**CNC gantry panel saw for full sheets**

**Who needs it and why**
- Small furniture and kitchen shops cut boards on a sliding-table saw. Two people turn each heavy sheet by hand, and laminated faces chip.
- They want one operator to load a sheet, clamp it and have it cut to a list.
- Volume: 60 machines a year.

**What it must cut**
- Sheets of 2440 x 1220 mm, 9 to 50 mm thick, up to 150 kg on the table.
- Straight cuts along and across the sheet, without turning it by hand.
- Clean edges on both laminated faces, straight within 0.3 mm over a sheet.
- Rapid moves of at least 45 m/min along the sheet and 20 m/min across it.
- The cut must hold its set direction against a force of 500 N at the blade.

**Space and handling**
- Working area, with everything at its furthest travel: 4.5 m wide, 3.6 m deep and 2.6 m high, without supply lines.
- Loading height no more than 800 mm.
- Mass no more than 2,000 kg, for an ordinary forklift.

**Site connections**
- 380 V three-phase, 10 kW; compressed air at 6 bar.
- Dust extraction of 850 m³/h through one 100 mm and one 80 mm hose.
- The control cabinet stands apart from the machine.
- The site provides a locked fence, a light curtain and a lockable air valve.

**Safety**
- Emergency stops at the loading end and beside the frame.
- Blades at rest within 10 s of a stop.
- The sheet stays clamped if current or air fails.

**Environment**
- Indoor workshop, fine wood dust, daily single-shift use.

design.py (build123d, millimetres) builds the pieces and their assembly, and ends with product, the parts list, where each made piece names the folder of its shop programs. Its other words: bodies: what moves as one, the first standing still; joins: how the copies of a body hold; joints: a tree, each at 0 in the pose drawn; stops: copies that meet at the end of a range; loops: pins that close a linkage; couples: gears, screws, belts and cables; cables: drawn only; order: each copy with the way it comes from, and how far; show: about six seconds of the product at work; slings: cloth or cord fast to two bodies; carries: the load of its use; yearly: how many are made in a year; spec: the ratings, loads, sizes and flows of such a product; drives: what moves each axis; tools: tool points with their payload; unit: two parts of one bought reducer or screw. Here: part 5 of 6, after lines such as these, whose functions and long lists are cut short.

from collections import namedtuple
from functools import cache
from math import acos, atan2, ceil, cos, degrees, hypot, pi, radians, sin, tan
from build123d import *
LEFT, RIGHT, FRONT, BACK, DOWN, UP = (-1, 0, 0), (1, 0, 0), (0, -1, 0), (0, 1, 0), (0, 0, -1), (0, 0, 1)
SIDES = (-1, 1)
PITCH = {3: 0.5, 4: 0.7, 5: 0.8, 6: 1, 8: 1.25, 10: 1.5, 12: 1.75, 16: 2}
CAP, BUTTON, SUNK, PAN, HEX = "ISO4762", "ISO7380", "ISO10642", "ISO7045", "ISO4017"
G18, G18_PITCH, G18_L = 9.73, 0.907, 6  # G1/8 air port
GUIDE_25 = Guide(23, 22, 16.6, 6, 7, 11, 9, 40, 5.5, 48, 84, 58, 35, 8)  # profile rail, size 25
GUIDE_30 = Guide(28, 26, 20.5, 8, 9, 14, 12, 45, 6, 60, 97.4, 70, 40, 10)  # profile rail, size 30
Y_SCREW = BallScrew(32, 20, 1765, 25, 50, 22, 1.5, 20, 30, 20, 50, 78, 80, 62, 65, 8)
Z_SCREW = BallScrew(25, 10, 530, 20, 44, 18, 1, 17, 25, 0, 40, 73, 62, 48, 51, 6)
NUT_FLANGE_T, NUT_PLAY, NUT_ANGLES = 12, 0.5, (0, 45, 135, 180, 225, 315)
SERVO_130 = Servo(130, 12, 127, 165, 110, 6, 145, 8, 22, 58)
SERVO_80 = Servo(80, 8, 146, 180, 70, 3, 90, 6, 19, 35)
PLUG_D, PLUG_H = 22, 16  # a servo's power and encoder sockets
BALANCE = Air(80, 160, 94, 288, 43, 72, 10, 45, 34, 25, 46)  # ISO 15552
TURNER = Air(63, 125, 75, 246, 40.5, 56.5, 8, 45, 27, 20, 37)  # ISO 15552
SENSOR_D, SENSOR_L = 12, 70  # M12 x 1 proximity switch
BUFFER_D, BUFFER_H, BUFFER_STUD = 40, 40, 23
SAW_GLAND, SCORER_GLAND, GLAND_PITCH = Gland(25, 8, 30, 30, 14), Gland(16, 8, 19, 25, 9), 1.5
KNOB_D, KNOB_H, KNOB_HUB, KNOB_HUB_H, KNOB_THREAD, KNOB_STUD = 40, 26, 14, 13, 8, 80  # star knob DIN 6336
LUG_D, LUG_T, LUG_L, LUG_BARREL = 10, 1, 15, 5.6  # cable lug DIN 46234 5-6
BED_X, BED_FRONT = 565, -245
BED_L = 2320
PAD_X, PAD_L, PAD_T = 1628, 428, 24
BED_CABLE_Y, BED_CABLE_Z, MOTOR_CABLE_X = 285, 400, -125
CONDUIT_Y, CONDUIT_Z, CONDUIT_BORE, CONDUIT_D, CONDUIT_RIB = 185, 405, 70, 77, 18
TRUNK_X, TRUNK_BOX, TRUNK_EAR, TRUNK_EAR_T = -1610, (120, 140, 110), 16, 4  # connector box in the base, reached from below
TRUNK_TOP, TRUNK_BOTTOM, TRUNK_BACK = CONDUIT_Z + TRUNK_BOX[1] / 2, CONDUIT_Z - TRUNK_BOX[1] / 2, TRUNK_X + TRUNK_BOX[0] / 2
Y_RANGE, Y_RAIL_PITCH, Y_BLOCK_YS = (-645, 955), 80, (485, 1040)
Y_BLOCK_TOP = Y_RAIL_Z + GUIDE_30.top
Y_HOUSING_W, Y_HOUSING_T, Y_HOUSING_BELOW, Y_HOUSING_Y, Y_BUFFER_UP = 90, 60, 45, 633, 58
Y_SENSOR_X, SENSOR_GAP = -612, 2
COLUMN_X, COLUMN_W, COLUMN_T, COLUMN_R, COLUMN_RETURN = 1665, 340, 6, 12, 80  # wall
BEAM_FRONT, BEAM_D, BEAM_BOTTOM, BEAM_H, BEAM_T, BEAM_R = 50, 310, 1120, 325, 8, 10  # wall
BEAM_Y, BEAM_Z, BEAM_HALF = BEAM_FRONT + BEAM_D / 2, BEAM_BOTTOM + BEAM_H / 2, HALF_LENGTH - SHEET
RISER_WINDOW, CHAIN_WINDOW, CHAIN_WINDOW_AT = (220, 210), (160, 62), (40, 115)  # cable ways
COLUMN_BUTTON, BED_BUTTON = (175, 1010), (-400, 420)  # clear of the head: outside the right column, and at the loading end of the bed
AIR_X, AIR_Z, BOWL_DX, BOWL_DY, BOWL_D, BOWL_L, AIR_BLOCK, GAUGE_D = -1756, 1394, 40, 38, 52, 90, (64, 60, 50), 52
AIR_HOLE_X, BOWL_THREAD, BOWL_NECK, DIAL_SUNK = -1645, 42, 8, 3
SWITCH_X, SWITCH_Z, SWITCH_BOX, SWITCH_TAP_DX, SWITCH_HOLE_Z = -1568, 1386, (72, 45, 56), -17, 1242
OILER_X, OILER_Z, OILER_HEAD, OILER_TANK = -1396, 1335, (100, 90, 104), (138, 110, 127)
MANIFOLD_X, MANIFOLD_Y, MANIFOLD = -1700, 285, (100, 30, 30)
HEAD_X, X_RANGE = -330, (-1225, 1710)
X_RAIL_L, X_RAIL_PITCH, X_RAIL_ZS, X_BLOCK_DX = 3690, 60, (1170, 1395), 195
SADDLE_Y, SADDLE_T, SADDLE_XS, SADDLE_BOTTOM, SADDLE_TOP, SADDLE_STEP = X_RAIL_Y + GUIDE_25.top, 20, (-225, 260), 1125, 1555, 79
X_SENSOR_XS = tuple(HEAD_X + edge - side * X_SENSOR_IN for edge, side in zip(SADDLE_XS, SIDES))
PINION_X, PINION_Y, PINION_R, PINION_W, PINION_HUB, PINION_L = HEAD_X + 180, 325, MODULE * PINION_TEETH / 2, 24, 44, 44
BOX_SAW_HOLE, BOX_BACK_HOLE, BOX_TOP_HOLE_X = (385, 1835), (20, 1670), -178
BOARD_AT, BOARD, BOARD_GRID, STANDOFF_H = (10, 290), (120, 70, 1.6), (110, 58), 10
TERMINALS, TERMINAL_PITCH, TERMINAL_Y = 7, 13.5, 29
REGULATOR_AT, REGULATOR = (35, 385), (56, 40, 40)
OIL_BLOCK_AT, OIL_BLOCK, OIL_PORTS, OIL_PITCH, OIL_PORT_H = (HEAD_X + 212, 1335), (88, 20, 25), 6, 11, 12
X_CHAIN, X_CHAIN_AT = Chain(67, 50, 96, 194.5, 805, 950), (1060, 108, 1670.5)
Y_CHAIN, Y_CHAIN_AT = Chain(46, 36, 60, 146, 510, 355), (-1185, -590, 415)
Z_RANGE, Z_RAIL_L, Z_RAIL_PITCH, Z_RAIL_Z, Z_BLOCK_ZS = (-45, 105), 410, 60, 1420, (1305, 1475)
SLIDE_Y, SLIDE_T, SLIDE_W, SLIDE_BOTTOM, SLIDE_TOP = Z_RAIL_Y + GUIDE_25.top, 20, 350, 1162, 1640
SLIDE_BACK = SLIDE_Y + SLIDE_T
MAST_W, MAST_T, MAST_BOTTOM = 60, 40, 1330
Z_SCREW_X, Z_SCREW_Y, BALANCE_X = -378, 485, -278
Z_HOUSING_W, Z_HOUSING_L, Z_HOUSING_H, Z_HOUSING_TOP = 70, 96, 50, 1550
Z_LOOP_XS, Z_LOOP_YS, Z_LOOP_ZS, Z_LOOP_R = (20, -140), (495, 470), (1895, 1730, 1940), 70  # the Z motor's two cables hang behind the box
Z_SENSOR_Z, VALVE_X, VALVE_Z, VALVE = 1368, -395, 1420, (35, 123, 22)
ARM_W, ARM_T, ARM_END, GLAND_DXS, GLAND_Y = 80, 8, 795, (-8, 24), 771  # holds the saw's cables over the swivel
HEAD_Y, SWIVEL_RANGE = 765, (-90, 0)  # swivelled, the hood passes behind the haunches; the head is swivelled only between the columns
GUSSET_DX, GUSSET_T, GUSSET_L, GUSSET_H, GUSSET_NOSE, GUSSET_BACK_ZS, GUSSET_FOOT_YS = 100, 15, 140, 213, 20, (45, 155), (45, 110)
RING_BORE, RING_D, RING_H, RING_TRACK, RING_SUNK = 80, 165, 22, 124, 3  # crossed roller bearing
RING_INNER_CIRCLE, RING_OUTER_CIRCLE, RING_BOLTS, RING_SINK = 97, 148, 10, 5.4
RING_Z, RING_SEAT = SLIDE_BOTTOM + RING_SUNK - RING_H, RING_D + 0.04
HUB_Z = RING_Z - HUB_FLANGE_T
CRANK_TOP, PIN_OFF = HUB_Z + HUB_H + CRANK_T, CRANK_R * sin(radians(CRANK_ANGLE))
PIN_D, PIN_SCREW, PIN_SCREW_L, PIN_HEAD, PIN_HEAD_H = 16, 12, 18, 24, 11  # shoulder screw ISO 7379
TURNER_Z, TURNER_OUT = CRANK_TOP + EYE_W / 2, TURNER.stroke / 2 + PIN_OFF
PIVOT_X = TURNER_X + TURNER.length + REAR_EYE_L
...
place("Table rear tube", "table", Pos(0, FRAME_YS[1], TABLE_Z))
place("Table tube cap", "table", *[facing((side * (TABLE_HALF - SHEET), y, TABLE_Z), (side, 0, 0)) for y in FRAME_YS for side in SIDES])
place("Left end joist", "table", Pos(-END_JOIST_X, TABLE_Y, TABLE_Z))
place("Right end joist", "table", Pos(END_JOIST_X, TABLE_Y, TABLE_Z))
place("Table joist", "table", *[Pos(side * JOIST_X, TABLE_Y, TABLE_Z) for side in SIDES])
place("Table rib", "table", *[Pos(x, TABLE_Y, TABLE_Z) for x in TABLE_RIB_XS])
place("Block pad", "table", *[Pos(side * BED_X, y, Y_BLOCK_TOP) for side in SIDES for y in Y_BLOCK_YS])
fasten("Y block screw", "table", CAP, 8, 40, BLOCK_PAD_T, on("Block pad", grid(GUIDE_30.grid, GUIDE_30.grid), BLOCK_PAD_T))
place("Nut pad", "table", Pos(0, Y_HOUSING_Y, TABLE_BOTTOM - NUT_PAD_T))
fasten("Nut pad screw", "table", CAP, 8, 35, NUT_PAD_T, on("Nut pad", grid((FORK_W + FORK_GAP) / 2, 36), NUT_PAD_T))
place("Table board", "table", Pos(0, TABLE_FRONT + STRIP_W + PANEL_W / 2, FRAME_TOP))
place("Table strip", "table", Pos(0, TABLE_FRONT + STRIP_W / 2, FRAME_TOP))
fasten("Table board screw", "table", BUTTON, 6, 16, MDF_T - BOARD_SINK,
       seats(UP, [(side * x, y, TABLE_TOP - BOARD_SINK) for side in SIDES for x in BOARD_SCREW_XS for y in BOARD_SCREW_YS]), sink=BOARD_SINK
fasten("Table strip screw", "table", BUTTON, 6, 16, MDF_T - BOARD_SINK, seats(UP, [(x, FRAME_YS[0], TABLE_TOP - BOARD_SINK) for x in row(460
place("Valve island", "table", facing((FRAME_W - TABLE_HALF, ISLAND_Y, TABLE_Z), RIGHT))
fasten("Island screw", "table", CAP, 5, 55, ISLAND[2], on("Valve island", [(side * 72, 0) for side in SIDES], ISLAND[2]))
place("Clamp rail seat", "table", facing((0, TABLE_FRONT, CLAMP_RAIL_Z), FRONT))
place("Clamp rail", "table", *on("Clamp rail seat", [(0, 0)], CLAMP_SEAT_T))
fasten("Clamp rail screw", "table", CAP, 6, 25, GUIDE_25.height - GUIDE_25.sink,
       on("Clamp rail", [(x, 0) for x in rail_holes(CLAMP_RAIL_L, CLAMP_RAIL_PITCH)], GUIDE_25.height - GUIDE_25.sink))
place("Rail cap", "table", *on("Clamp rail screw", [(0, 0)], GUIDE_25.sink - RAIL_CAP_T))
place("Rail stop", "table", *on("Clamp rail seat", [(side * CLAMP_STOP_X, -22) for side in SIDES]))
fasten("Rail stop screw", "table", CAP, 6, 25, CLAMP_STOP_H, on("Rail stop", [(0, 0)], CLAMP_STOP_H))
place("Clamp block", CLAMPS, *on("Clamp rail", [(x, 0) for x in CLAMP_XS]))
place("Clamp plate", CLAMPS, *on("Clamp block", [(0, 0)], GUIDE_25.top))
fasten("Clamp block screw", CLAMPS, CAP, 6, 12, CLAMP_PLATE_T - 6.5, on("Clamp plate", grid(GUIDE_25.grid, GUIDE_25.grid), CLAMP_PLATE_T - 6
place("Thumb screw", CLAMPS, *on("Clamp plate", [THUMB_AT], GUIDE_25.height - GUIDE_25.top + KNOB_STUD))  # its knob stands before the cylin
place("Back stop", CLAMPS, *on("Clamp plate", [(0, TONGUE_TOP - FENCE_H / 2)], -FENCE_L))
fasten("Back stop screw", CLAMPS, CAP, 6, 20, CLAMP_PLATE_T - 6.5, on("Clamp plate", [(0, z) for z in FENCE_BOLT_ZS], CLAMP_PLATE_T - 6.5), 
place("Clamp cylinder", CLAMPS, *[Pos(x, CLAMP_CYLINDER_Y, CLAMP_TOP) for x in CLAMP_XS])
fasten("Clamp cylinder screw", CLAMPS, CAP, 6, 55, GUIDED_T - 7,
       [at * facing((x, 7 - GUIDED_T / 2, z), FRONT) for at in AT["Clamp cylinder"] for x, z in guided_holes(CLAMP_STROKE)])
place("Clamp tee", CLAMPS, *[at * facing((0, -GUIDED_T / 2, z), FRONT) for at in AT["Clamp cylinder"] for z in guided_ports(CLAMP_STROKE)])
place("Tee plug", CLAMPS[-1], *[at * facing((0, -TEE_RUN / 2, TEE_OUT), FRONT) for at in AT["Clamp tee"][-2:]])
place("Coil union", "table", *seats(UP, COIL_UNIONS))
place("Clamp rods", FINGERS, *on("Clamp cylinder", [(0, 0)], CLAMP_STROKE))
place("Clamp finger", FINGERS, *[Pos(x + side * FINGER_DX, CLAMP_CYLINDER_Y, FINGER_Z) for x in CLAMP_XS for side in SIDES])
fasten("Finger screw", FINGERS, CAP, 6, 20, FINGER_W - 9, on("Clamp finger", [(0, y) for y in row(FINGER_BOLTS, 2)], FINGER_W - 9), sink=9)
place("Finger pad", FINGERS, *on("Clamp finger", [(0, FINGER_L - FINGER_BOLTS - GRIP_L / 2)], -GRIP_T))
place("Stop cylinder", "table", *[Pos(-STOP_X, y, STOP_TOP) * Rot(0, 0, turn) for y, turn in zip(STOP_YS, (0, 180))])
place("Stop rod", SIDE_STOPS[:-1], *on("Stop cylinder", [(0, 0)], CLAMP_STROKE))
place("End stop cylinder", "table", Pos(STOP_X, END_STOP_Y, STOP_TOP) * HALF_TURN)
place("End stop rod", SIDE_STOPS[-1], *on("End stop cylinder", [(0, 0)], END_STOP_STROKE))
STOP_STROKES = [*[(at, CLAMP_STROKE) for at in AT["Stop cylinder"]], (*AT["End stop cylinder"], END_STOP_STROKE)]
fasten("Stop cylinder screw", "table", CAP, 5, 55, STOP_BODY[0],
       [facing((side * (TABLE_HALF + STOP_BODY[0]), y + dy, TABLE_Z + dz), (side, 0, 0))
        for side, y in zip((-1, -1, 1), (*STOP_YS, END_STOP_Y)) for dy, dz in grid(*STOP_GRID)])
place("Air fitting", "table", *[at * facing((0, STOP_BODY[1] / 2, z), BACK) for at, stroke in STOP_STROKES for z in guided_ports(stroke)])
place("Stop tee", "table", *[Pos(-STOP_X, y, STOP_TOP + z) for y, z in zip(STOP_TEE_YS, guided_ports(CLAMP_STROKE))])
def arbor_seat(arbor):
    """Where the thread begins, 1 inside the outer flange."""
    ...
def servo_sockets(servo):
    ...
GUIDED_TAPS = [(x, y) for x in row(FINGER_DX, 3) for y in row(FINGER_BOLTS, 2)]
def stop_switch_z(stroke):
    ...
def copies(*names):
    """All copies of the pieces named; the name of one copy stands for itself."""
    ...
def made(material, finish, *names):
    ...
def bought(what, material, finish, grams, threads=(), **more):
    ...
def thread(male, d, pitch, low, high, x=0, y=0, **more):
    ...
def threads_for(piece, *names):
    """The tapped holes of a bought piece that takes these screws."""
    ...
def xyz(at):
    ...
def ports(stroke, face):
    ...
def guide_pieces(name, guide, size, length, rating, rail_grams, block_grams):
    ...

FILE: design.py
def screw_pieces(name, screw, rating, screw_grams, nut_grams):
    what = f"ball screw and nut {screw.d} x {screw.lead}, thread {screw.thread_l} long, {rating} kN"
    return {f"{name} ball screw": bought(what, "bearing steel", "bright steel", screw_grams,
                                         [thread(True, screw.journal, screw.lock_pitch, -screw.journal_l, screw.lock_l - screw.journal_l)]),
            f"{name} ball nut": bought(what, "bearing steel", "grey steel", nut_grams),
            f"{name} lock nut": bought(f"bearing lock nut M{screw.journal} x {screw.lock_pitch}, self-locking", "steel", "blackened steel", 50,
                                       [thread(False, screw.journal, screw.lock_pitch, 0, 12)])}


def unit(what, *parts):
    return {name: bought(what, *rest) for name, *rest in parts}


STEEL, ALUMINIUM, THIN_STEEL = "mild steel S235", "aluminium 6061-T6", "steel DC01"
GREY, WHITE, BLUE, BLACK, CLEAR_ANODISED = "#5c616a paint", "white paint", "#1e88d8 paint", "black paint", "anodised aluminium"
SENSOR = bought("inductive proximity switch M12 x 1, PNP, 4 mm on all metals, 24 V", "brass", "nickel", 35, [thread(True, SENSOR_D, 1, 0, -SENSOR_L)])
SENSOR_NUT = bought("hex lock nut M12x1, 15 across flats, 2.5 high", "brass", "nickel", 1.9, [thread(False, SENSOR_D, 1, 0, 2.5)])
BUFFER = bought("rubber bump stop 40 x 40, stud M8 x 23", "rubber", "black rubber", 90, [thread(True, 8, 1.25, 0, -BUFFER_STUD)])
GROMMET = bought("rubber cable grommet, bore 32, for a 40 hole in 2 sheet", "rubber", "black rubber", 6)
PIN_THREAD, PORT_THREAD = [thread(True, PIN_SCREW, PITCH[PIN_SCREW], -3, -PIN_SCREW_L)], [thread(True, G18, G18_PITCH, 0, 0.5 - G18_L)]
GUIDED_THREADS = [thread(False, 6, 1, GUIDED_GAP + GUIDED_PLATE[2], GUIDED_GAP + 1, x, y) for x, y in GUIDED_TAPS]
PIN = bought("shoulder screw 16 x 20, M12, ISO 7379, 12.9", "alloy steel 12.9", "blackened steel", 83, PIN_THREAD)
X_CHAIN_NAME, Y_CHAIN_NAME = "cable drag chain 35 x 75, R 195, with end brackets", "cable drag chain 25 x 50, R 145, with end brackets"

PIECES = {
    **made(STEEL, GREY, "Left bed tube", "Right bed tube", "Bed cross tube", "Bed front plate", "Bed rear plate", "Drilled base tube", "Base tube", "Base deck",
           "Column pad", "Left base plate", "Right base plate", "Base foot cheek", "Bed foot cheek", "Foot web", "Foot sole", "Y rail seat", "Bearing stool",
           "Table front tube", "Table rear tube", "Left end joist", "Right end joist", "Table joist", "Table rib", "Block pad", "Nut pad", "Clamp rail seat"),
    **made(THIN_STEEL, GREY, "Bed deck", "Table tube cap"),
    **made(THIN_STEEL, BLACK, "Screw cover"),
    **made(STEEL, WHITE, "Column foot", "Column shell", "Right column shell", "Column side", "Right column side", "Column back", "Haunch cheek", "Haunch plate",
           "Beam front", "Beam back", "Beam diaphragm", "Beam end frame", "X rail seat", "Rack seat", "X stop"),
    **made(THIN_STEEL, BLUE, "Drive cover", "Drive cover front", "Drive cover flange", "Beam end cover", "Left beam cover", "Right beam cover", "Cover roof",
           "Cover end plate", "Box top", "Box front",
           "Box back", "Box left side", "Box right side", "Box hatch", "Pinion guard", "Chain tray", "Z cover front", "Z cover back", "Z cover lid", "Hood front", "Hood rim", "Scorer rim", "Duct cap",
           "Spigot plate"),
    **made(STEEL, BLUE, "Conduit flange", "Conduit spigot", "Cover end frame", "Y chain bracket", "Hood post", "Dust duct", "Dust spigot", "Duct spigot", "Clamp plate", "Back stop", "Clamp finger"),
    **made(STEEL, "zinc steel", "Conduit spacer", "Rail stop", "Pivot block", "Bearing lid", "Crank", "Swivel stop", "Cable arm", "Z stop", "Jack bracket"),
    **made("steel C45", "blackened steel", "Bearing block", "Swivel hub", "Saw flange", "Scorer flange"),
    **made(ALUMINIUM, CLEAR_ANODISED, "Y nut housing", "Saddle", "Motor plate", "Z riser", "Z nut housing", "Balance bracket", "Slide plate", "Mast", "Yoke", "Z bell",
           "Shelf", "Gusset", "Head plate", "Saw plate", "Scorer slide"),
    **made("MDF", "#b08f68 MDF", "Table board", "Table strip"),
    **made("rubber", "black rubber", "Finger pad"),
    **made("FR4", "green", "Sensor board"),
    # the screws of carriage, slide and head are set with thread locker
    **{name: {"bought": f"{screw.kind} M{screw.d}x{screw.length}", **({"finish": "zinc steel"} if screw.kind == BUTTON else {})} for name, screw in SCREWS.items()},
    **{name: {"bought": f"ISO2338 {d}x{length}"} for name, (d, length) in DOWELS.items()},
    "Levelling nut": {"bought": "ISO4035 M16"}, "Stop bolt nut": {"bought": "ISO4035 M8"}, "Balance rod nut": {"bought": "ISO4035 M20x1.5"},
    "Saw nut": {"bought": "ISO4035 M24x2"}, "Jack nut": {"bought": "ISO7040 M8"}, "Pinion set screw": {"bought": "ISO4026 M6x8"},
    "Scorer lock washer": {"bought": "ISO7089 M8"}, "Motor plate washer": {"bought": "ISO7089 M8"},
    "Scorer shim": bought("shim ring 20 x 28 x 1, steel, DIN 988", "steel", "bright steel", 2.4),
    **{f"{tool} key": bought(f"parallel key DIN6885 A {arbor.key} x {arbor.key_t} x {KEY_L}, steel C45", "steel C45", "bright steel", grams)
       for tool, arbor, grams in (("Saw", SAW, 5.4), ("Scorer", SCORER, 3.6))},
    "Rail cap": bought("press-in hole cap for a size 25 guide", "POM", "#1f9a55 plastic", 0.3),
    "Scorer nut": bought("thin nut M16 x 1.5, left-hand", "steel", "blackened steel", 18, [thread(False, 16, 1.5, 0, 8, hand="left")]),
    **guide_pieces("Y", GUIDE_30, 30, BED_L, 38.7, 4.47, 880), **guide_pieces("X", GUIDE_25, 25, X_RAIL_L, 26.5, 3.21, 510),
    **guide_pieces("Z", GUIDE_25, 25, Z_RAIL_L, 26.5, 3.21, 510), **guide_pieces("Clamp", GUIDE_25, 25, CLAMP_RAIL_L, 26.5, 3.21, 510),
    **screw_pieces("Y", Y_SCREW, 30, 10800, 950), **screw_pieces("Z", Z_SCREW, 29, 2190, 572),
    **unit("angular contact ball bearing 7205 B-2RS, sealed and greased for life, matched back to back with light preload, 25 x 52 x 15", ("Y thrust outer ring", "bearing steel", "ground steel", 85), ("Y thrust inner ring", "bearing steel", "ground steel", 50)),
    **unit("angular contact ball bearing 7204 B-2RS, sealed and greased for life, matched back to back with light preload, 20 x 47 x 14", ("Z thrust outer ring", "bearing steel", "ground steel", 72), ("Z thrust inner ring", "bearing steel", "ground steel", 38)),
    **unit("deep groove ball bearing 6205-2RS, sealed and greased for life, 25 x 52 x 15", ("Y tail outer ring", "bearing steel", "ground steel", 83), ("Y tail inner ring", "bearing steel", "ground steel", 47)),
    **unit("bolted crossed roller bearing 80 x 165 x 22, static 50.9 kN", ("Swivel outer ring", "bearing steel", "ground steel", 1479),
           ("Swivel inner ring", "bearing steel", "ground steel", 1121, [thread(False, 5, 0.8, RING_H, 0, x, y) for x, y in ring(RING_INNER_CIRCLE, RING_BOLTS)])),
    "Y coupling": bought("jaw coupling 55 x 80, clamp hubs 20 and 22, 60 N m", "aluminium", "aluminium", 400),
    "Z coupling": bought("jaw coupling 40 x 50, clamp hubs 17 and 19, 17 N m", "aluminium", "aluminium", 130),
    **unit("AC servo motor 130 flange, 1.5 kW, 7.2 N m, 2000 rpm, 17-bit encoder", ("Y motor", "aluminium", BLACK, 5700), ("Y motor rotor", "steel", "bright steel", 2100)),
    **unit("AC servo motor 130 flange, 1.5 kW, 4.8 N m, 3000 rpm, 17-bit encoder", ("X motor", "aluminium", BLACK, 5000), ("X motor rotor", "steel", "bright steel", 1800)),
    **unit("AC servo motor 80 flange, 750 W, 2.4 N m, 3000 rpm, 24 V brake, 17-bit encoder", ("Z motor", "aluminium", BLACK, 2700), ("Z motor rotor", "steel", "bright steel", 800)),
    **unit("planetary gearbox 115, 10:1, 120 N m, with clamp hub for a 130 flange motor", ("Gearbox", "aluminium", "aluminium", 4200, threads_for("Gearbox", "Gearbox screw", "X motor screw")),
           ("Gearbox output", "steel", "bright steel", 1700), ("Gearbox input", "steel", "bright steel", 700)),
    **unit("rack and pinion set, module 2, rack 24 x 24 x 3016, pinion 30 teeth", ("X rack", "steel C45", "blackened steel", 12200),
           ("X pinion", "steel C45", "blackened steel", 630, [{"male": False, "d": 6, "pitch": 1, "from": [PINION_HUB / 2, 0, 34], "to": [14, 0, 34]}])),
    **unit("saw arbor motor 5.5 kW, 380 V, 4500 rpm, arbor 30, with thermistor", ("Saw motor", "aluminium", "aluminium", 15000, threads_for("Saw motor", "Saw motor screw")),
           ("Saw arbor", "steel", "bright steel", 7000, [thread(True, SAW.thread, SAW.pitch, arbor_seat(SAW), arbor_seat(SAW) + 17)])),

    **unit("scoring arbor motor 0.75 kW, 380 V, 8000 rpm, arbor 20", ("Scorer motor", "aluminium", "aluminium", 3600, threads_for("Scorer motor", "Scorer motor screw")),
           ("Scorer arbor", "steel", "bright steel", 1500, [thread(True, SCORER.thread, SCORER.pitch, arbor_seat(SCORER), arbor_seat(SCORER) + 13, hand="left")])),
    "Saw blade": bought("carbide-tipped saw blade 350 x 3.0/2.0 x 30, pin holes 2/10/60, 54 teeth", "hardened steel", "bright steel", 1430),
    "Scorer blade": bought("carbide-tipped conical scoring blade 200 x 2.9-3.9/2.0 x 20, 36 teeth", "hardened steel", "blackened steel", 460),
    **unit("ISO air cylinder 80 x 160, magnetic piston, 3016 N at 6 bar",
           ("Balance cylinder", "aluminium", CLEAR_ANODISED, 2970, [thread(False, 10, 1.5, -BALANCE.length, 16 - BALANCE.length, x, y) for x, y in grid(BALANCE.grid, BALANCE.grid)]),
           ("Balance rod", "chromed steel C45", "chrome", 1540, [thread(True, 20, 1.5, BALANCE.neck, BALANCE.neck + 40)])),
    **unit("cushioned air cylinder 63 x 125 with rear eye, rod eye, pilot-operated check valves and two reed switches, 1870 N at 6 bar",
           ("Swivel cylinder", "aluminium", CLEAR_ANODISED, 2150), ("Swivel rod", "chromed steel C45", "chrome", 950)),
    **unit("guided air cylinder 40 x 75, three rods, 633 N pull at 6 bar", ("Clamp cylinder", "aluminium", CLEAR_ANODISED, 1450, ports(CLAMP_STROKE, -GUIDED_T / 2)),
           ("Clamp rods", "chromed steel C45", "chrome", 1050, GUIDED_THREADS)),
    **unit("free-mount air cylinder 32 x 75 with reed switch, 482 N at 6 bar", ("Stop cylinder", "aluminium", CLEAR_ANODISED, 520, ports(CLAMP_STROKE, STOP_BODY[1] / 2)), ("Stop rod", "chromed steel C45", "chrome", 120)),
    **unit("free-mount air cylinder 32 x 150 with reed switch, 482 N at 6 bar", ("End stop cylinder", "aluminium", CLEAR_ANODISED, 830, ports(END_STOP_STROKE, STOP_BODY[1] / 2)),
           ("End stop rod", "chromed steel C45", "chrome", 190)),
    "Stop tee": bought("push-in union tee, tube 8", "PBT", "white plastic", 12),
    "Coil union": bought("push-in straight connector, tube 8 to tube 8", "PBT", "white plastic", 6),
    "Tee plug": bought("push-in blanking plug, tube 8", "PBT", "white plastic", 2),
    "Clamp tee": bought("push-in branch tee G1/8, tube 8", "PBT", "white plastic", 16, PORT_THREAD),
    "Air fitting": bought("straight push-in union G1/8, tube 8", "brass", "nickel", 12, PORT_THREAD),
    "Crank pin": PIN, "Pivot pin": PIN,
    **{name: bought(f"cable gland M{size.thread} x {GLAND_PITCH}, nylon, closed on a cable of {size.bore}", "PA6", "black plastic", grams,
                    [thread(True, size.thread, GLAND_PITCH, 0, -size.thread_l)]) for name, size, grams in (("Saw gland", SAW_GLAND, 18), ("Scorer gland", SCORER_GLAND, 7))},
    "Earth lug": bought("solderless cable lug DIN 46234 5-6", "copper", "tin", 2),
    "Thumb screw": bought(f"star knob {KNOB_D}, M{KNOB_THREAD}x{KNOB_STUD} stud, DIN 6336", "steel", "black plastic", 52,
                          [thread(True, KNOB_THREAD, PITCH[KNOB_THREAD], 0, -KNOB_STUD)]),
    "Board standoff": bought("brass board pillar M3, 10 high, with stud", "brass", "brass", 2.2, [thread(True, 3, 0.5, 0, -6), thread(False, 3, 0.5, 10, 4)]),
    "X sensor": SENSOR, "Y sensor": SENSOR, "Z sensor": SENSOR, "X sensor nut": SENSOR_NUT, "Y sensor nut": SENSOR_NUT, "Z sensor nut": SENSOR_NUT,
    "X buffer": BUFFER, "Y buffer": BUFFER, "Box grommet": GROMMET, "Z cover grommet": GROMMET,
    "Column grommet": bought("rubber cable grommet, bore 9, for a 14 hole in 6 plate", "rubber", "black rubber", 2),
    "Rear plate grommet": bought("rubber cable grommet, bore 9, for a 14 hole in 10 plate", "rubber", "black rubber", 2),
    "Trunk grommet": bought("rubber cable grommet, bore 64, for a 72 hole in 8 plate", "rubber", "black rubber", 15),
    "Bed grommet": bought("rubber cable grommet, bore 42, for a 50 hole in 5 plate", "rubber", "black rubber", 10),
    "Front plate grommet": bought("rubber cable grommet, bore 26, for a 32 hole in 10 plate", "rubber", "black rubber", 7),
    "Chain end nut": {"bought": "CLINCH M5"}, "Hatch nut": {"bought": "CLINCH M5"}, "Brush nut": {"bought": "CLINCH M5"},
    "X chain": bought(X_CHAIN_NAME, "PA6", "black plastic", 3600, flexible=True), "Y chain": bought(Y_CHAIN_NAME, "PA6", "black plastic", 1300, flexible=True),
    **unit(X_CHAIN_NAME, ("X chain anchor", "steel", BLACK, 520), ("X chain end", "steel", BLACK, 230)),
    **unit(Y_CHAIN_NAME, ("Y chain anchor", "steel", BLACK, 260, threads_for("Y chain anchor", "Anchor screw"))),
    "Conduit": bought("corrugated polyurethane hose 70", "TPU", "#1c50c8 plastic", 420),
    "Conduit clip": bought("worm drive hose clip 70 to 90", "stainless steel 304", "stainless steel", 35),
    "Trunk connector": bought("connector box IP65 with four keyed round sockets, 400 V 40 A", "aluminium", "grey paint", 1600),
    **unit("emergency stop box, 40 mm mushroom head, 2 NC, 24 V", ("Stop button box", "ABS", "yellow plastic", 120), ("Stop button", "PA6", "red plastic", 28)),
    **unit("air service unit G1/4: filter-regulator, gauge and lubricator, 10 bar",
           ("Air unit", "aluminium", BLACK, 780, [thread(False, BOWL_THREAD, 1.5, -AIR_BLOCK[2] / 2, BOWL_NECK + 1 - AIR_BLOCK[2] / 2, side * BOWL_DX, -BOWL_DY) for side in SIDES]),
           ("Air unit bowl", "PC", "#9a9aa0 plastic", 110, [thread(True, BOWL_THREAD, 1.5, 0, BOWL_NECK)]), ("Air unit dial", "PC", "white plastic", 5)),
    **unit("air pressure switch 1 to 8 bar, 24 V",
           ("Pressure switch", "ABS", "#dedbd2 plastic", 260, [thread(False, G18, G18_PITCH, -SWITCH_BOX[2] / 2, G18_L - SWITCH_BOX[2] / 2, SWITCH_TAP_DX, -25)]),
           ("Pressure switch union", "brass", "brass", 50, [thread(True, G18, G18_PITCH, 0, G18_L - 0.5)])),
    **unit("electric oil pump 1.5 l with timer and level switch, 24 V", ("Oiler", "ABS", "black plastic", 1500), ("Oiler tank", "PC", "#9d9bcb plastic", 350), ("Oiler cap", "PP", "yellow plastic", 8)),
    "Air manifold": bought("air manifold, one push-in inlet and four outlets for tube 8", "aluminium", "aluminium", 220, threads_for("Air manifold", "Manifold screw")),
    "Balance regulator": bought("precision air regulator, relieving, set to 1.9 bar", "aluminium", "grey paint", 300),
    "Oil distributor": bought("oil metering distributor, five outlets, tube 4", "brass", "brass", 320),
    "Swivel valve": bought("double-solenoid air valve 5/2, detented, with silencers and fittings for tube 8, 24 V DC 3 W", "aluminium", "aluminium", 220),
    "Valve island": bought("valve island with non-return inlet, hand bleed, clamp pressure switch, three switch inputs and three detented 5/2 double-solenoid valves, 24 V DC 3 W each",
                           "aluminium", "aluminium", 1100),
    **unit("strip brush, nylon bristles 80 long in an aluminium back", ("Brush back", "aluminium", "aluminium", 130), ("Brush bristles", "nylon bristles", "black plastic", 50)),
}

BODIES = {"frame": []}

for name, body in BODY.items():
    bodies = [body] if isinstance(body, str) else body
    for i, copy in enumerate(copies(name)):
        BODIES.setdefault(bodies[i * len(bodies) // len(AT[name])], []).append(copy)


def joined(how, these, those):
    """Shares the longer list of copies out evenly over the shorter one."""
    a, b = copies(*these.split(", ")), copies(*those.split(", "))
    count = max(len(a), len(b))
    return [[a[i * len(a) // count], b[i * len(b) // count], how] for i in range(count)]


BED_TUBES, ALL_BASE_TUBES = "Left bed tube, Right bed tube", "Drilled base tube, Base tube"
ALL_JOISTS, BEAM_COVERS = "Left end joist, Right end joist, Table joist, Table rib", "Left beam cover, Right beam cover"
COLUMN_SHELLS, COLUMN_SIDES = "Column shell, Right column shell", "Column side, Right column side"
# Base, portal and table are each stress-relieved after welding, and all their seats, pads and pilots are milled in one setting on a gantry mill.
WELDS = [  # MIG fillets on base, portal and table; TIG on the sheet covers
    ("Bed cross tube", "Left bed tube"), ("Bed cross tube", "Right bed tube"), ("Bed front plate", BED_TUBES), ("Bed rear plate", BED_TUBES),
    (ALL_BASE_TUBES, BED_TUBES), ("Base deck", ALL_BASE_TUBES), ("Column pad", ALL_BASE_TUBES), ("Left base plate, Right base plate", ALL_BASE_TUBES),
    ("Base foot cheek", "Drilled base tube, Base tube-2"), ("Base foot cheek", "Base tube-1, Base tube-3"), ("Bed foot cheek", BED_TUBES),
    ("Foot web", f"{ALL_BASE_TUBES}, Left bed tube, Left bed tube, Right bed tube, Right bed tube"), ("Foot sole", "Foot web"),
    ("Foot sole-5, Foot sole-6, Foot sole-7, Foot sole-8", "Bed foot cheek"),
    ("Foot sole-1, Foot sole-3", "Base foot cheek"), ("Foot sole-2, Foot sole-4", "Base foot cheek"),
    ("Y rail seat", BED_TUBES), ("Bearing stool", "Bed cross tube-1, Bed cross tube-4"), ("Conduit spigot", "Conduit flange"),
    ("Drive cover", "Drive cover front"), ("Drive cover", "Drive cover flange"),
    (COLUMN_SHELLS, "Column foot"), (COLUMN_SIDES, COLUMN_SHELLS), (COLUMN_SIDES, "Column foot"), ("Column back", COLUMN_SHELLS), ("Column back", COLUMN_SIDES),
    ("Beam diaphragm", "Beam front"), ("Beam end frame", "Beam front"), ("Beam back", "Beam front"), ("Beam end frame", "Beam back"),
    (COLUMN_SHELLS, "Beam front"), (COLUMN_SHELLS, "Beam back"), (COLUMN_SIDES, "Beam back"), ("Haunch plate", "Haunch cheek"),
    ("Haunch cheek", "Beam front, Beam back, Beam back, Beam front"), ("Haunch cheek", "Column shell, Column side, Right column shell, Right column shell"),
    ("X rail seat", "Beam back"), ("Rack seat", "Beam back"), ("X stop", "Beam back"),
    ("Left beam cover", "Right beam cover"), ("Cover end frame", BEAM_COVERS), ("Cover roof", BEAM_COVERS), ("Cover roof", "Cover end frame"),
    ("Box top, Box front, Box back", "Box left side"), ("Box top, Box front, Box back", "Box right side"), ("Box back", "Box top"),
    ("Z cover front", "Z cover back"), ("Z cover lid", "Z cover front, Z cover back"),
    ("Hood rim, Scorer rim, Hood post, Dust duct", "Hood front"), ("Duct cap, Duct spigot", "Dust duct"), ("Spigot plate", "Hood rim, Dust spigot"),
    (ALL_JOISTS, "Table front tube"), (ALL_JOISTS, "Table rear tube"), ("Table tube cap", "Table front tube, Table rear tube"),
    ("Block pad", "Table joist"), ("Block pad", "Table rib-2, Table rib-5"), ("Nut pad", "Table rib-3, Table rib-4"), ("Clamp rail seat", "Table front tube"),
]
JOINS = [join for pair in WELDS for join in joined("weld", *pair)] + [
    *joined("press", "Column dowel", "Column pad"), *joined("press", "Y tail inner ring", "Y ball screw"),
    *joined("press", "Motor plate dowel", "Saddle"), *joined("press", "Crank dowel, Head plate dowel", "Swivel hub"), *joined("press", "Swivel stop dowel", "Shelf"),
    *joined("press", "Hood pin", "Saw plate"), *joined("press", "Drive pin", "Saw flange-1"), *joined("press", "Rail cap", "Clamp rail"),
    *joined("press", "Conduit", "Conduit spigot"), *joined("clamp", "Conduit clip", "Conduit"),  # the hose is stretched over its spigot
    *joined("press", "Tee plug", "Clamp tee-11, Clamp tee-12"),  # the tee's collet grips the plug
    *joined("press", "Air unit dial", "Air unit"), *joined("crimp", "Brush bristles", "Brush back"),
    *joined("clamp", "Y coupling", "Y ball screw, Y motor rotor"), *joined("clamp", "Z coupling", "Z ball screw, Z motor rotor"), *joined("clamp", "Gearbox input", "X motor rotor"),
    *joined("press", "Chain end nut", "Box right side"), *joined("press", "Hatch nut", "Box right side, Box top"), *joined("press", "Brush nut", "Hood front"),
    *joined("snap", "X chain", "X chain anchor, X chain end"), *joined("snap", "Y chain", "Y chain anchor"),
    *joined("glue", "Finger pad", "Clamp finger"),
]


def joint(name, kind, on_body, moves, at, axis, limits=None, **more):
    return {"name": name, "type": kind, "on": on_body, "moves": moves, "at": xyz(at), "axis": list(axis), **({"range": list(limits)} if limits else {}), **more}


CLAMP_REACH = CLAMP_STOP_X - POST_D / 2 - GUIDE_25.block_l / 2
CLAMP_GAPS = [CLAMP_XS[0] + CLAMP_REACH, *[b - a + CLAMP_PLATE_XS[0] - CLAMP_PLATE_XS[1] for a, b in zip(CLAMP_XS, CLAMP_XS[1:])], CLAMP_REACH - CLAMP_XS[-1]]
CUT_DEPTH = TABLE_TOP - (BLADE_Z - SAW.blade / 2)  # the blade touches the table board; in work it goes 1 deeper
CLAMPED = {name: TABLE_TOP + 18 - (FINGER_Z - GRIP_T) for name in FINGERS}
CROSS_CUT = {"x": sum(CLAMP_XS[2:4]) / 2 - HEAD_X + HEAD_Y - BLADE_Y, "swivel": SWIVEL_RANGE[0]}  # the blades run out between two clamps, and the head passes over them
JACK_PITCH = PITCH[SCREWS["Jack screw"].d]
JOINTS = [
    joint("y", "slide", "frame", "table", (0, Y_HOUSING_Y, Y_BLOCK_TOP), BACK, Y_RANGE, after={**CLAMPED, **CROSS_CUT, "z": CUT_DEPTH}),
    joint("y screw", "hinge", "frame", "y screw", Y_AXIS, BACK),
    joint("x", "slide", "frame", "carriage", (HEAD_X, SADDLE_Y, BEAM_Z), RIGHT, X_RANGE),
    joint("x pinion", "hinge", "carriage", "x pinion", GEARBOX, UP),
    joint("x rotor", "hinge", "carriage", "x rotor", AT["X motor"][0], UP),
    joint("z", "slide", "carriage", "slide", (HEAD_X, SLIDE_Y, Z_RAIL_Z), UP, Z_RANGE),  # below -40 the blade cuts into the table board: 1 deep in work, 5 at the stop
    joint("z screw", "hinge", "slide", "z screw", Z_AXIS, UP),
    joint("swivel", "hinge", "slide", "head", (HEAD_X, HEAD_Y, RING_Z + RING_H / 2), UP, SWIVEL_RANGE),
    joint("swivel barrel", "hinge", "slide", "swivel barrel", (PIVOT_X, HEAD_Y + PIN_OFF, TURNER_Z), UP, (-4, 0.5)),
    joint("swivel rod", "slide", "swivel barrel", "swivel rod", AT["Swivel cylinder"][0], LEFT, (-TURNER_OUT, TURNER.stroke - TURNER_OUT)),
    joint("saw", "hinge", "head", "saw", SAW_FACE, FRONT),
    joint("scorer height", "slide", "head", "scorer slide", SCORER_FACE, UP, SCORER_RANGE, holds_by=["Scorer lock washer-1", "Scorer slide-1"]),
    joint("scorer jack", "hinge", "head", "scorer jack", AT["Jack screw"][0], DOWN, [360 * end / JACK_PITCH for end in SCORER_RANGE]),
    joint("scorer", "hinge", "scorer slide", "scorer", SCORER_FACE, BACK),
    *[joint(name, "slide", "table", name, AT["Clamp plate"][i], RIGHT, (-CLAMP_GAPS[i], CLAMP_GAPS[i + 1]), holds_by=[f"Thumb screw-{i + 1}", "Clamp rail-1"]) for i, name in enumerate(CLAMPS)],
    *[joint(name, "slide", clamp, name, at, UP, (-CLAMP_STROKE, 0)) for name, clamp, at in zip(FINGERS, CLAMPS, AT["Clamp cylinder"])],
    *[joint(name, "slide", "table", name, at, UP, (-stroke, 0)) for name, (at, stroke) in zip(SIDE_STOPS, STOP_STROKES)],
]


def stops(name, limits, low, high=None):
    return [{"joint": name, "at": at, "between": list(pair)} for at, pair in zip(limits, (low, high or low))]


CLAMP_MEETS = [("Clamp block-1", "Rail stop-1"), *zip(copies("Clamp plate"), copies("Clamp plate")[1:]), (copies("Clamp block")[-1], "Rail stop-2")]
STOP_PAIRS = list(zip(copies("Stop cylinder", "End stop cylinder"), copies("Stop rod", "End stop rod")))
STOPS = [
    *stops("y", Y_RANGE, ("Y buffer-1", "Bearing block-1"), ("Y buffer-2", "Bearing block-2")),
    *stops("x", X_RANGE, ("Saddle-1", "X buffer-1"), ("Saddle-1", "X buffer-2")),
    *stops("z", Z_RANGE, ("Z stop-1", "Z nut housing-1"), ("Z stop-2", "Z nut housing-1")),
    *stops("swivel", SWIVEL_RANGE, ("Crank-1", "Stop bolt-1"), ("Crank-1", "Stop bolt-2")),
    *[stop for i, name in enumerate(CLAMPS) for stop in stops(name, (-CLAMP_GAPS[i], CLAMP_GAPS[i + 1]), *CLAMP_MEETS[i:i + 2])],
    *[stop for name, *pair in zip(FINGERS, copies("Clamp rods"), copies("Clamp cylinder")) for stop in stops(name, (-CLAMP_STROKE, 0), pair)],
    *[stop for name, pair, (_, stroke) in zip(SIDE_STOPS, STOP_PAIRS, STOP_STROKES) for stop in stops(name, (-stroke, 0), pair)],
    *stops("scorer height", SCORER_RANGE, ("Scorer slide-1", "Scorer lock screw-2"), ("Scorer slide-1", "Scorer lock screw-1")),
]


def drive(name, fixed, moving, rated, peak, speed, **more):
    return {"joint": name, "by": [fixed, moving], "rated": rated, "peak": peak, "speed": speed, **more}


DRIVES = [
    drive("y", "Y motor-1", "Y motor rotor-1", 2035, 6100, 417),  # 7.2 N m on a lead of 20, 90 % efficient; 1250 rpm, clear of the screw's whirling limit
    drive("x", "X motor-1", "X motor rotor-1", 1520, 3950, 917),  # 4.8 N m x 10 on a pitch radius of 30, 95 %; the drive limits the peak to 2.6 times, for the gearbox
    drive("z", "Z motor-1", "Z motor rotor-1", 1350, 4050, 250, brake=True),  # 2.4 N m on a lead of 10, 90 %
    drive("swivel", "Swivel cylinder-1", "Swivel rod-1", 102, 114, 60),  # 1682 N pull and 1870 N push on a lever of 61 at the stops; a cut of 500 N takes 58
    drive("saw", "Saw motor-1", "Saw arbor-1", 11.7, 23, 27000),
    drive("scorer", "Scorer motor-1", "Scorer arbor-1", 0.9, 1.8, 48000),
    *[drive(name, *pair, 630, 750, 150) for name, *pair in zip(FINGERS, copies("Clamp cylinder"), copies("Clamp rods"))],
    *[drive(name, *pair, 410, 480, 150) for name, pair in zip(SIDE_STOPS, STOP_PAIRS)],
]


# ---------------------------------------------------------------- cables and tubes
def cable(d, finish, *legs):
    """Each leg is a body and the points on it; corners are rounded to four diameters, or to a point's fourth number."""
    marks = [(body, Vector(point[:3]), point[3] if point[3:] else 4 * d) for body, *points in legs for point in points]
    ways = [(b[1] - a[1]).normalized() for a, b in zip(marks, marks[1:])]
    through = [(marks[0][0], marks[0][1], ways[0])]
    for (body, point, radius), before, after in zip(marks[1:], ways, ways[1:]):
        reach = radius * tan(radians(before.get_angle(after)) / 2)
        for spot, way in ((point - before * reach, before), (point + after * reach, after)):
            if (spot - through[-1][1]).length > 2:
                through.append((body, spot, way))
    through.append((marks[-1][0], marks[-1][1], ways[-1]))
    return {"d": d, "finish": finish, "through": [[body, xyz(spot), xyz(way)] for body, spot, way in through]}


def coil(start, end, turns, bunch, tail=(0, 0, 0)):
    """A recoil tube between two (body, point) ends; `bunch` draws its turns together in the middle, and `tail` is a straight before its last half turn."""
    a, b = Vector(start[1]), Vector(end[1]) - tail

    def spot(t):
        turn = 2 * pi * turns * t
        return a + (b - a) * t + Vector((b - a).X * bunch * sin(2 * pi * t) / (2 * pi), COIL_R * (cos(turn) - 1) - COIL_BOW * sin(pi * t), -COIL_R * sin(turn) - COIL_SAG * sin(pi * t))

    steps = [i / (6 * turns) for i in range(6 * turns + 1)]
    marks = [(t, spot(t)) for t in steps]
    if any(tail):
        marks[-3:] = [(t, point + tail) for t, point in marks[-4:]]
    return {"d": AIR_TUBE, "finish": AIR, "through": [[(start, end)[t > 0.5][0], xyz(point), xyz((spot(t + 1e-4) - spot(t - 1e-4)).normalized())] for t, point in marks]}


POWER, SIGNAL, EARTH, AIR, OIL = "black rubber", "dark grey plastic", "green plastic", "#f0402a plastic", "white plastic"
RISER_X, LANE_Y = -PAD_X - 12, CHAIN_WINDOW_AT[1]


def upper_chain(d, finish, lane, tier, *ends, source=None):
    """From the trunk connector (or a source in the beam) along the beam and through the upper chain into the carriage box."""
    y, loop = CONDUIT_Y + lane, X_CHAIN_AT[0] + X_CHAIN.radius - tier
    start = source or [(RISER_X - tier, y, TRUNK_TOP), (RISER_X - tier, y, BEAM_Z + tier)]
    return cable(d, finish,
                 ("frame", *start, (-250, y, BEAM_Z + tier), (-100, LANE_Y + lane, BEAM_Z + tier), (CHAIN_WINDOW_AT[0] - tier, LANE_Y + lane, BEAM_Z + tier),
                  (CHAIN_WINDOW_AT[0] - tier, LANE_Y + lane, X_CHAIN_LOW + tier), (loop, LANE_Y + lane, X_CHAIN_LOW + tier, X_CHAIN.radius - tier)),
                 ("carriage", (loop, LANE_Y + lane, X_CHAIN_HIGH - tier, X_CHAIN.radius - tier), (ends[0][0][0], LANE_Y + lane, X_CHAIN_HIGH - tier), *ends[0][1:]),
                 *ends[1:])


def lower_chain(d, finish, lane, source, *ends):
    """From a source in the base or the beam, under the base's front tube and through the lower chain into the table."""
    x, loop = Y_CHAIN_AT[0] + lane, Y_CHAIN_AT[1] - Y_CHAIN.radius
    return cable(d, finish,
                 ("frame", *source, (-1480 + lane, 200, 175), (-1480 + lane, -22, 175), (x - 22, -22, 190, 3.3 * d),
                  (x, -22, Y_CHAIN_LOW, 3.3 * d), (x, loop, Y_CHAIN_LOW, Y_CHAIN.radius)),
                 ("table", (x, loop, Y_CHAIN_HIGH, Y_CHAIN.radius), (x, -100, Y_CHAIN_HIGH), *ends))


def socket(motor, servo, i):
    return nozzle(motor, 0, servo.square / 2 + PLUG_H, 0, servo_sockets(servo)[i])


def into_bed(d, finish, dy, dz, *points):
    y, z = BED_CABLE_Y + dy, BED_CABLE_Z + dz
    return cable(d, finish, ("frame", (TRUNK_BACK, CONDUIT_Y + dy, z), (-1460, CONDUIT_Y + dy, z), (-1300, y, z), (points[0][0], y, z), *points[1:]))


def nozzle(name, copy, x, y, z):
    return tuple((AT[name][copy] * Pos(x, y, z)).position)


def through_grommet(copy, x, y):
    return [nozzle("Box grommet", copy, x, y, z) for z in (-28, 45)]


def z_motor_cable(d, lane, tier, x, side, y, *points):
    """Leaves the box's top and hangs in a loop at that y, which gives the slide its stroke."""
    (down, up), (top, bottom, knee) = Z_LOOP_XS, Z_LOOP_ZS
    return upper_chain(d, BLUE, lane, tier, [(x,), *through_grommet(2, side * 7, 5), (down, y, top, Z_LOOP_R), (down, y, bottom, Z_LOOP_R), (up, y, bottom, Z_LOOP_R)],
                       ("slide", (up, y, knee, Z_LOOP_R), *points))


def from_board(terminal, lane, points, *legs):
    """A lead from one of the sensor board's terminals, out through the grommet in the box's back."""
    start = nozzle("Sensor board", 0, row(TERMINAL_PITCH, TERMINALS)[terminal], TERMINAL_Y, BOARD[2] + 7)
    way = through_grommet(1, lane[0], -lane[1])
    return cable(4, SIGNAL, ("carriage", start, moved(start, z=way[0][2]), *way, *points), *legs)


def island_port(i, j):
    return nozzle("Valve island", 0, row(32, 4)[i], row(36, 2)[j], ISLAND[2] + 14)


def manifold_port(i):
    return nozzle("Air manifold", 0, row(18, 5)[i], 0, -MANIFOLD[2] - 14)


def oil_port(copy, i):
    return nozzle("Oil distributor", copy, row(OIL_PITCH, OIL_PORTS)[i], 0, OIL_BLOCK[2] + OIL_PORT_H)


def carriage_oil(i, *points):
    return cable(4, OIL, ("carriage", oil_port(0, i), moved(oil_port(0, i), y=490), *points))


def under_risers(i):
    """Takes an oil line down behind the saddle, to where it can cross below the Z risers."""
    return [moved(oil_port(0, i), y=490, z=1250), moved(oil_port(0, i), y=455 + 7 * i, z=1204)]


def table_oil(i, end, y, *way):
    """Runs under the joists at that y, drops (by way of the (x, z) points, if any), and enters a block or the nut."""
    start = oil_port(1, i)
    return cable(4, OIL, ("table", start, moved(start, x=-1112), moved(start, x=-1112, z=576), (-1080, y, 576),
                          *[(x, y, z, 12) for x, z in way or [(end[0], 576)]], (end[0], y, end[2], 12), end))


def tee_end(clamp, port, end):
    return CLAMPS[clamp], nozzle("Clamp tee", 2 * clamp + port, 0, end * TEE_RUN / 2, TEE_OUT)


def moved(point, x=None, y=None, z=None):
    return tuple(old if new is None else new for old, new in zip(point, (x, y, z)))


X_POWER, X_ENCODER = (socket("X motor", SERVO_130, i) for i in (0, 1))
Y_POWER, Y_ENCODER = (socket("Y motor", SERVO_130, i) for i in (0, 1))
Z_POWER, Z_ENCODER = (socket("Z motor", SERVO_80, i) for i in (0, 1))
SAW_TERMINALS = nozzle("Saw motor", 0, GLAND_DXS[0], SAW.body[1] / 2 + TERMINAL_BOX_H, WALL_Y + WALL_T - GLAND_Y)
SCORER_TERMINALS = nozzle("Scorer motor", 0, 0, SCORER.body[1] / 2 + TERMINAL_BOX_H, sum(TERMINAL_BOX_ZS) / 2)
BOARD_INLET = nozzle("Sensor board", 0, 21, -TERMINAL_Y, BOARD[2] + 7)
REED_SWITCHES = [nozzle("Swivel cylinder", 0, 0, TURNER.square / 2 + 2, z) for z in (-TURNER.cap - 20, TURNER.cap + 20 - TURNER.length)]
AIR_OUT, AIR_ON = (through_grommet(1, side * 7, 7)[1] for side in SIDES)
REGULATOR_IN, REGULATOR_OUT = (nozzle("Balance regulator", 0, side * 22, -side * 12, REGULATOR[2] + 14) for side in SIDES[::-1])
VALVE_PORTS = [nozzle("Swivel valve", 0, 0, y, VALVE[2] + 14) for y in (4, 24, 44)]
TURNER_PORTS = [nozzle("Swivel cylinder", 0, 0, TURNER.square / 2 + 16, z) for z in (TURNER.cap / 2 - TURNER.length, -TURNER.cap / 2)]
FITTINGS = [nozzle("Air fitting", i, 0, 0, 18) for i in range(6)]
BALANCE_PORT = nozzle("Balance cylinder", 0, 0, BALANCE.square / 2 + 14, BALANCE.cap / 2 - BALANCE.length + 24)
EARTH_LUGS = [nozzle("Earth lug", i, LUG_L, 0, LUG_BARREL / 2) for i in range(len(EARTHED))]
OIL_OUT = through_grommet(1, 0, 3)
X_NIPPLES = [(HEAD_X + side * (X_BLOCK_DX + GUIDE_25.block_l / 2), SADDLE_Y - 10, z) for side in SIDES for z in X_RAIL_ZS]
Y_NIPPLES = [(side * BED_X, y + way * GUIDE_30.block_l / 2, Y_BLOCK_TOP - 9) for side in SIDES for y, way in zip(Y_BLOCK_YS, (1, -1))]
COIL_STARTS = [nozzle("Coil union", i, 0, 0, UNION_L) for i in (0, 1)]
STOP_SWITCHES = [tuple((at * Pos(0, -STOP_BODY[1] / 2 - 3, stop_switch_z(stroke))).position) for at, stroke in STOP_STROKES]
Z_LIMIT = nozzle("Z sensor", 1, 0, 0, -SENSOR_L)
SENSOR_TAIL = Y_BLOCK_TOP - SENSOR_GAP - SENSOR_L

# Supply, all from the cabinet through the trunk connector, each rail behind its own breaker or fuse:
#   380 V three-phase, 25 A: the saw's inverter (11 A, 20 A peak) and the scorer's (2 A); both brake their blade within 10 s.
#   220 V, 20 A, from the cabinet's transformer: the servo drives of X (7.5 A, limited to 19.5 A peak), Y (7.5 A, 22 A peak) and Z (4.5 A, 13 A peak).
#   24 V DC, 5 A: Z brake (0.5 A, from the Z drive's brake output), four valves with two coils (0.13 A each, from the controller's outputs), oiler (1 A),
#   switches and sensor board (fused 1 A). 5 V, 0.2 A: each encoder, from its own drive.
# Cables: saw 4 x 2.5 and thermistor (d 14); scorer 4 x 1 (d 9); X and Y motors 4 x 1.5 (d 10); Z motor and brake 6 x 1 (d 9); encoders 3 pairs, shielded (d 7);
#   carriage signals 12 x 0.34 (d 9) to the sensor board, which feeds both X limits, both Z limits, both swivel reed switches and the swivel valve;
#   table signals (d 12) to the valve island, its clamp pressure switch and the three stop rods' reed switches (d 3);
#   Y limits (d 4), pressure switch and oiler (d 8) to the controller's inputs.
#   Saw and scorer have torsion cable (180 degrees a metre each way); their glands are tightened with the head at mid-swivel.
# Earth: each motor by its cable's own core; base, portal and carriage by a lead of 4 mm2 (d 4) to a screw on bare metal. The table carries 24 V only.
# Both stop buttons (d 6, two channels), a third on the control stand, the fence's door switch and the light curtain at the loading side open the safety relay.
#   The stop is of category 1: the servos brake at peak current (X within 29, Y within 10) and the inverters brake the blades; only then the relay's delayed
#   contacts take the torque off and set the Z brake. Without mains the servo drives short their motors. Nothing starts again until the relay is reset.
#   The valves are detented, so that clamps and swivel stay as they are without current, and check valves hold them if the air fails.
#   A cut starts only with the clamps under pressure, all stop rods down and the swivel on its stop. Each drive guards its motor against overload.
#   After each cut along the sheet the control stops the blades, and blocks the next cut until the operator confirms that the loose strip is gone.
#   It slows the feed before the total draw passes 10 kW.
#   The site's fence, locked until the blades stand, guards blades and table; the air comes through the site's lockable soft-start and dump valve
# Air, 6 bar: service unit, manifold, then pressure switch, valve island (clamps, left stops, right stop), swivel valve and balance regulator.
# Oil: pump, two distributors, then the X and Y blocks and both ball nuts. Rack, Z blocks and clamp blocks are greased by hand.
CABLES = [
    upper_chain(14, POWER, -18, -10, [(-40,), (-110, 300, 1865), (-150, BOX_SAW_HOLE[0], 1845, 45), (-300, BOX_SAW_HOLE[0], 1835)],
                ("slide", (-560, 420, 1790, 220), (-560, 690, 1540, 120), (HEAD_X + GLAND_DXS[0], GLAND_Y, 1470, 90), (HEAD_X + GLAND_DXS[0], GLAND_Y, MAST_BOTTOM - ARM_T)),
                ("head", moved(SAW_TERMINALS, z=HUB_Z), SAW_TERMINALS)),
    upper_chain(9, POWER, 21, -10, [(-10,), (-60, 320, 1872), *through_grommet(2, 0, -8)],
                ("slide", (-175, 640, 1860, 80), (-200, 720, 1520, 80), (HEAD_X + GLAND_DXS[1], GLAND_Y, 1430), (HEAD_X + GLAND_DXS[1], GLAND_Y, 1300)),
                ("head", (HEAD_X + 10, GLAND_Y, 1240), (HEAD_X + 10, GLAND_Y, 1060), (HEAD_X + GUSSET_DX, 860, 1060)),
                ("scorer slide", moved(SCORER_TERMINALS, z=1060), SCORER_TERMINALS)),
    upper_chain(10, POWER, -3, -10, [(25,), moved(X_POWER, x=25, z=X_CHAIN_HIGH + 10), moved(X_POWER, x=25), X_POWER]),
    upper_chain(7, SIGNAL, -21, 10, [(0,), moved(X_ENCODER, x=0), X_ENCODER]),
    z_motor_cable(9, 9, -10, -200, -1, Z_LOOP_YS[0], (-290, 365, 2010), (-290, Z_SCREW_Y, 2010), moved(Z_POWER, x=-280), Z_POWER),
    z_motor_cable(7, -11, 10, -185, 1, Z_LOOP_YS[1], (-300, 345, 2018), (-300, 460, 2018), moved(Z_ENCODER, x=-270), Z_ENCODER),
    upper_chain(9, SIGNAL, 0, 10, [BOARD_INLET, moved(BOARD_INLET, z=X_CHAIN_HIGH - 10), BOARD_INLET]),
    upper_chain(AIR_TUBE, AIR, 11, 10, [(REGULATOR_IN[0] - 14,), moved(REGULATOR_IN, x=REGULATOR_IN[0] - 14, z=1800), moved(REGULATOR_IN, z=1650), REGULATOR_IN],
                source=[manifold_port(3), moved(manifold_port(3), z=BEAM_Z + 10), (-1560, CONDUIT_Y + 11, BEAM_Z + 10)]),
    upper_chain(4, OIL, 27, 10, [(10,), (10, 340, 1820), moved(OIL_OUT[0], y=370), OIL_OUT[1], moved(oil_port(0, 3), y=503, z=1560), moved(oil_port(0, 3), y=503), oil_port(0, 3)],
                source=[(OILER_X, BEAM_FRONT, OILER_Z + 56), (OILER_X, 150, OILER_Z + 56), (OILER_X + 100, CONDUIT_Y + 27, BEAM_Z + 10)]),
    carriage_oil(0, *under_risers(0), (-560, 455, 1204), (-612, 455, X_RAIL_ZS[0]), moved(X_NIPPLES[0], x=-612), X_NIPPLES[0]),
    carriage_oil(1, *under_risers(1), (-572, 462, 1204), (-572, 462, X_RAIL_ZS[1]), (-612, 462, X_RAIL_ZS[1]), moved(X_NIPPLES[1], x=-612), X_NIPPLES[1]),
    carriage_oil(2, *under_risers(2), (-430, 469, 1204), (-430, Z_SCREW_Y, Z_HOUSING_TOP + 6), (Z_SCREW_X - Z_SCREW.flange / 2, Z_SCREW_Y, Z_HOUSING_TOP + 6)),
    carriage_oil(4, moved(oil_port(0, 4), y=490, z=1230), (-48, 470, X_RAIL_ZS[0]), moved(X_NIPPLES[2], x=-48), X_NIPPLES[2]),
    carriage_oil(5, (-48, 490, X_RAIL_ZS[1]), moved(X_NIPPLES[3], x=-48), X_NIPPLES[3]),
    *[table_oil(i + 1, end, end[1] + way * (24 + 3 * i)) for i, (end, way) in enumerate(zip(Y_NIPPLES, (1, -1, 1, -1)))],
    table_oil(5, nozzle("Y ball nut", 0, -33, 12, -NUT_FLANGE_T), Y_HOUSING_Y + Y_HOUSING_T, (-78, 576), (-78, 507), (-33, 507)),
    cable(4, EARTH, ("frame", (TRUNK_X, 160, TRUNK_BOTTOM), moved(EARTH_LUGS[0], x=TRUNK_X), EARTH_LUGS[0])),
    cable(4, EARTH, ("frame", (-1660, 156, TRUNK_TOP), (-1660, 156, 560), (-1715, 150, 700), (-1715, 150, 1170), moved(EARTH_LUGS[1], x=-1745), EARTH_LUGS[1])),
    upper_chain(4, EARTH, 28, -10, [(-5,), (-5, 345, 1800), moved(EARTH_LUGS[2], x=-3, z=1600), moved(EARTH_LUGS[2], x=-3), EARTH_LUGS[2]]),
    cable(AIR_TUBE, AIR, ("carriage", REGULATOR_OUT, moved(REGULATOR_OUT, z=AIR_OUT[2]), moved(AIR_OUT, y=Z_SCREW_Y), moved(BALANCE_PORT, z=AIR_OUT[2]), BALANCE_PORT)),
    upper_chain(AIR_TUBE, AIR, 20, 10, [(AIR_ON[0] + 25,), (AIR_ON[0] + 25, 330, 1830), moved(AIR_ON, y=370), moved(AIR_ON, y=520)],
                ("slide", (-150, 660, 1620, 80), moved(VALVE_PORTS[0], y=660, z=1570), moved(VALVE_PORTS[0], y=660), VALVE_PORTS[0]),
                source=[manifold_port(4), moved(manifold_port(4), z=BEAM_Z + 10), (-1560, CONDUIT_Y + 20, BEAM_Z + 10)]),
    *[cable(AIR_TUBE, AIR, ("slide", valve, moved(valve, y=y)), ("swivel barrel", moved(port, z=valve[2]), port)) for valve, port, y in zip(VALVE_PORTS[1:], TURNER_PORTS, (HEAD_Y + 90, HEAD_Y + 70))],
    from_board(0, (-10, 3), [(X_SENSOR_XS[1] + 25, 512, 1480), (X_SENSOR_XS[1] + 25, 512, 1260), (X_SENSOR_XS[1] + 25, 445, 1195), (X_SENSOR_XS[0], 445, 1195),
                             (X_SENSOR_XS[0], 490, 1230), (X_SENSOR_XS[0], 490, BEAM_Z), nozzle("X sensor", 0, 0, 0, -SENSOR_L)]),
    from_board(1, (-5, 3), [(X_SENSOR_XS[1], 512, 1480), (X_SENSOR_XS[1], 512, BEAM_Z), nozzle("X sensor", 1, 0, 0, -SENSOR_L)]),
    from_board(2, (0, 3), [], ("slide", (-170, 640, 1600, 80), (BALANCE_X, 640, 1520), (BALANCE_X, 640, Z_SENSOR_Z), nozzle("Z sensor", 0, 0, 0, -SENSOR_L))),
    from_board(3, (-5, 9), [], ("slide", (-170, 620, 1700, 60), moved(Z_LIMIT, y=625, z=1700), moved(Z_LIMIT, z=1700), Z_LIMIT)),
    *[from_board(4 + i, (5 + 5 * i, 3), [], ("slide", (-130 + 10 * i, 720, 1560, 80)), ("swivel barrel", moved(reed, z=1370), reed)) for i, reed in enumerate(REED_SWITCHES)],
    from_board(6, (0, 9), [], ("slide", (-170, 640, 1610, 80), (VALVE_X, 630, 1560), (VALVE_X, SLIDE_BACK + 14, 1530), (VALVE_X, SLIDE_BACK + 14, VALVE_Z + VALVE[1] / 2))),

    into_bed(10, POWER, -8, 6, (MOTOR_CABLE_X + 3,), moved(Y_POWER, x=MOTOR_CABLE_X + 3, y=100), moved(Y_POWER, x=MOTOR_CABLE_X + 3), Y_POWER),
    into_bed(7, SIGNAL, -8, -8, (MOTOR_CABLE_X - 9,), moved(Y_ENCODER, x=MOTOR_CABLE_X - 9, y=100), moved(Y_ENCODER, x=MOTOR_CABLE_X - 9), Y_ENCODER),
    *[into_bed(4, SIGNAL, 10, dz, (Y_SENSOR_X + 15,), (Y_SENSOR_X, y, BED_CABLE_Z + dz), (Y_SENSOR_X, y, SENSOR_TAIL)) for y, dz in zip(Y_SENSOR_YS, (-6, 6))],
    into_bed(6, SIGNAL, 3, 13, (BED_BUTTON[0],), (BED_BUTTON[0], 600, BED_BUTTON[1]), nozzle("Stop button box", 1, 0, 0, 15)),
    cable(6, SIGNAL, ("frame", (TRUNK_X, 238, TRUNK_TOP), (TRUNK_X, 238, BEAM_Z - 40), (COLUMN_X, 238, BEAM_Z - 40), (COLUMN_X, *COLUMN_BUTTON), nozzle("Stop button box", 0, 0, 0, 15))),
    cable(8, POWER, ("frame", (-1600, 160, TRUNK_TOP), (-1600, 160, 600), (-1600, 130, OILER_Z + 44), (OILER_X, 130, OILER_Z + 44), (OILER_X, BEAM_FRONT, OILER_Z + 44))),
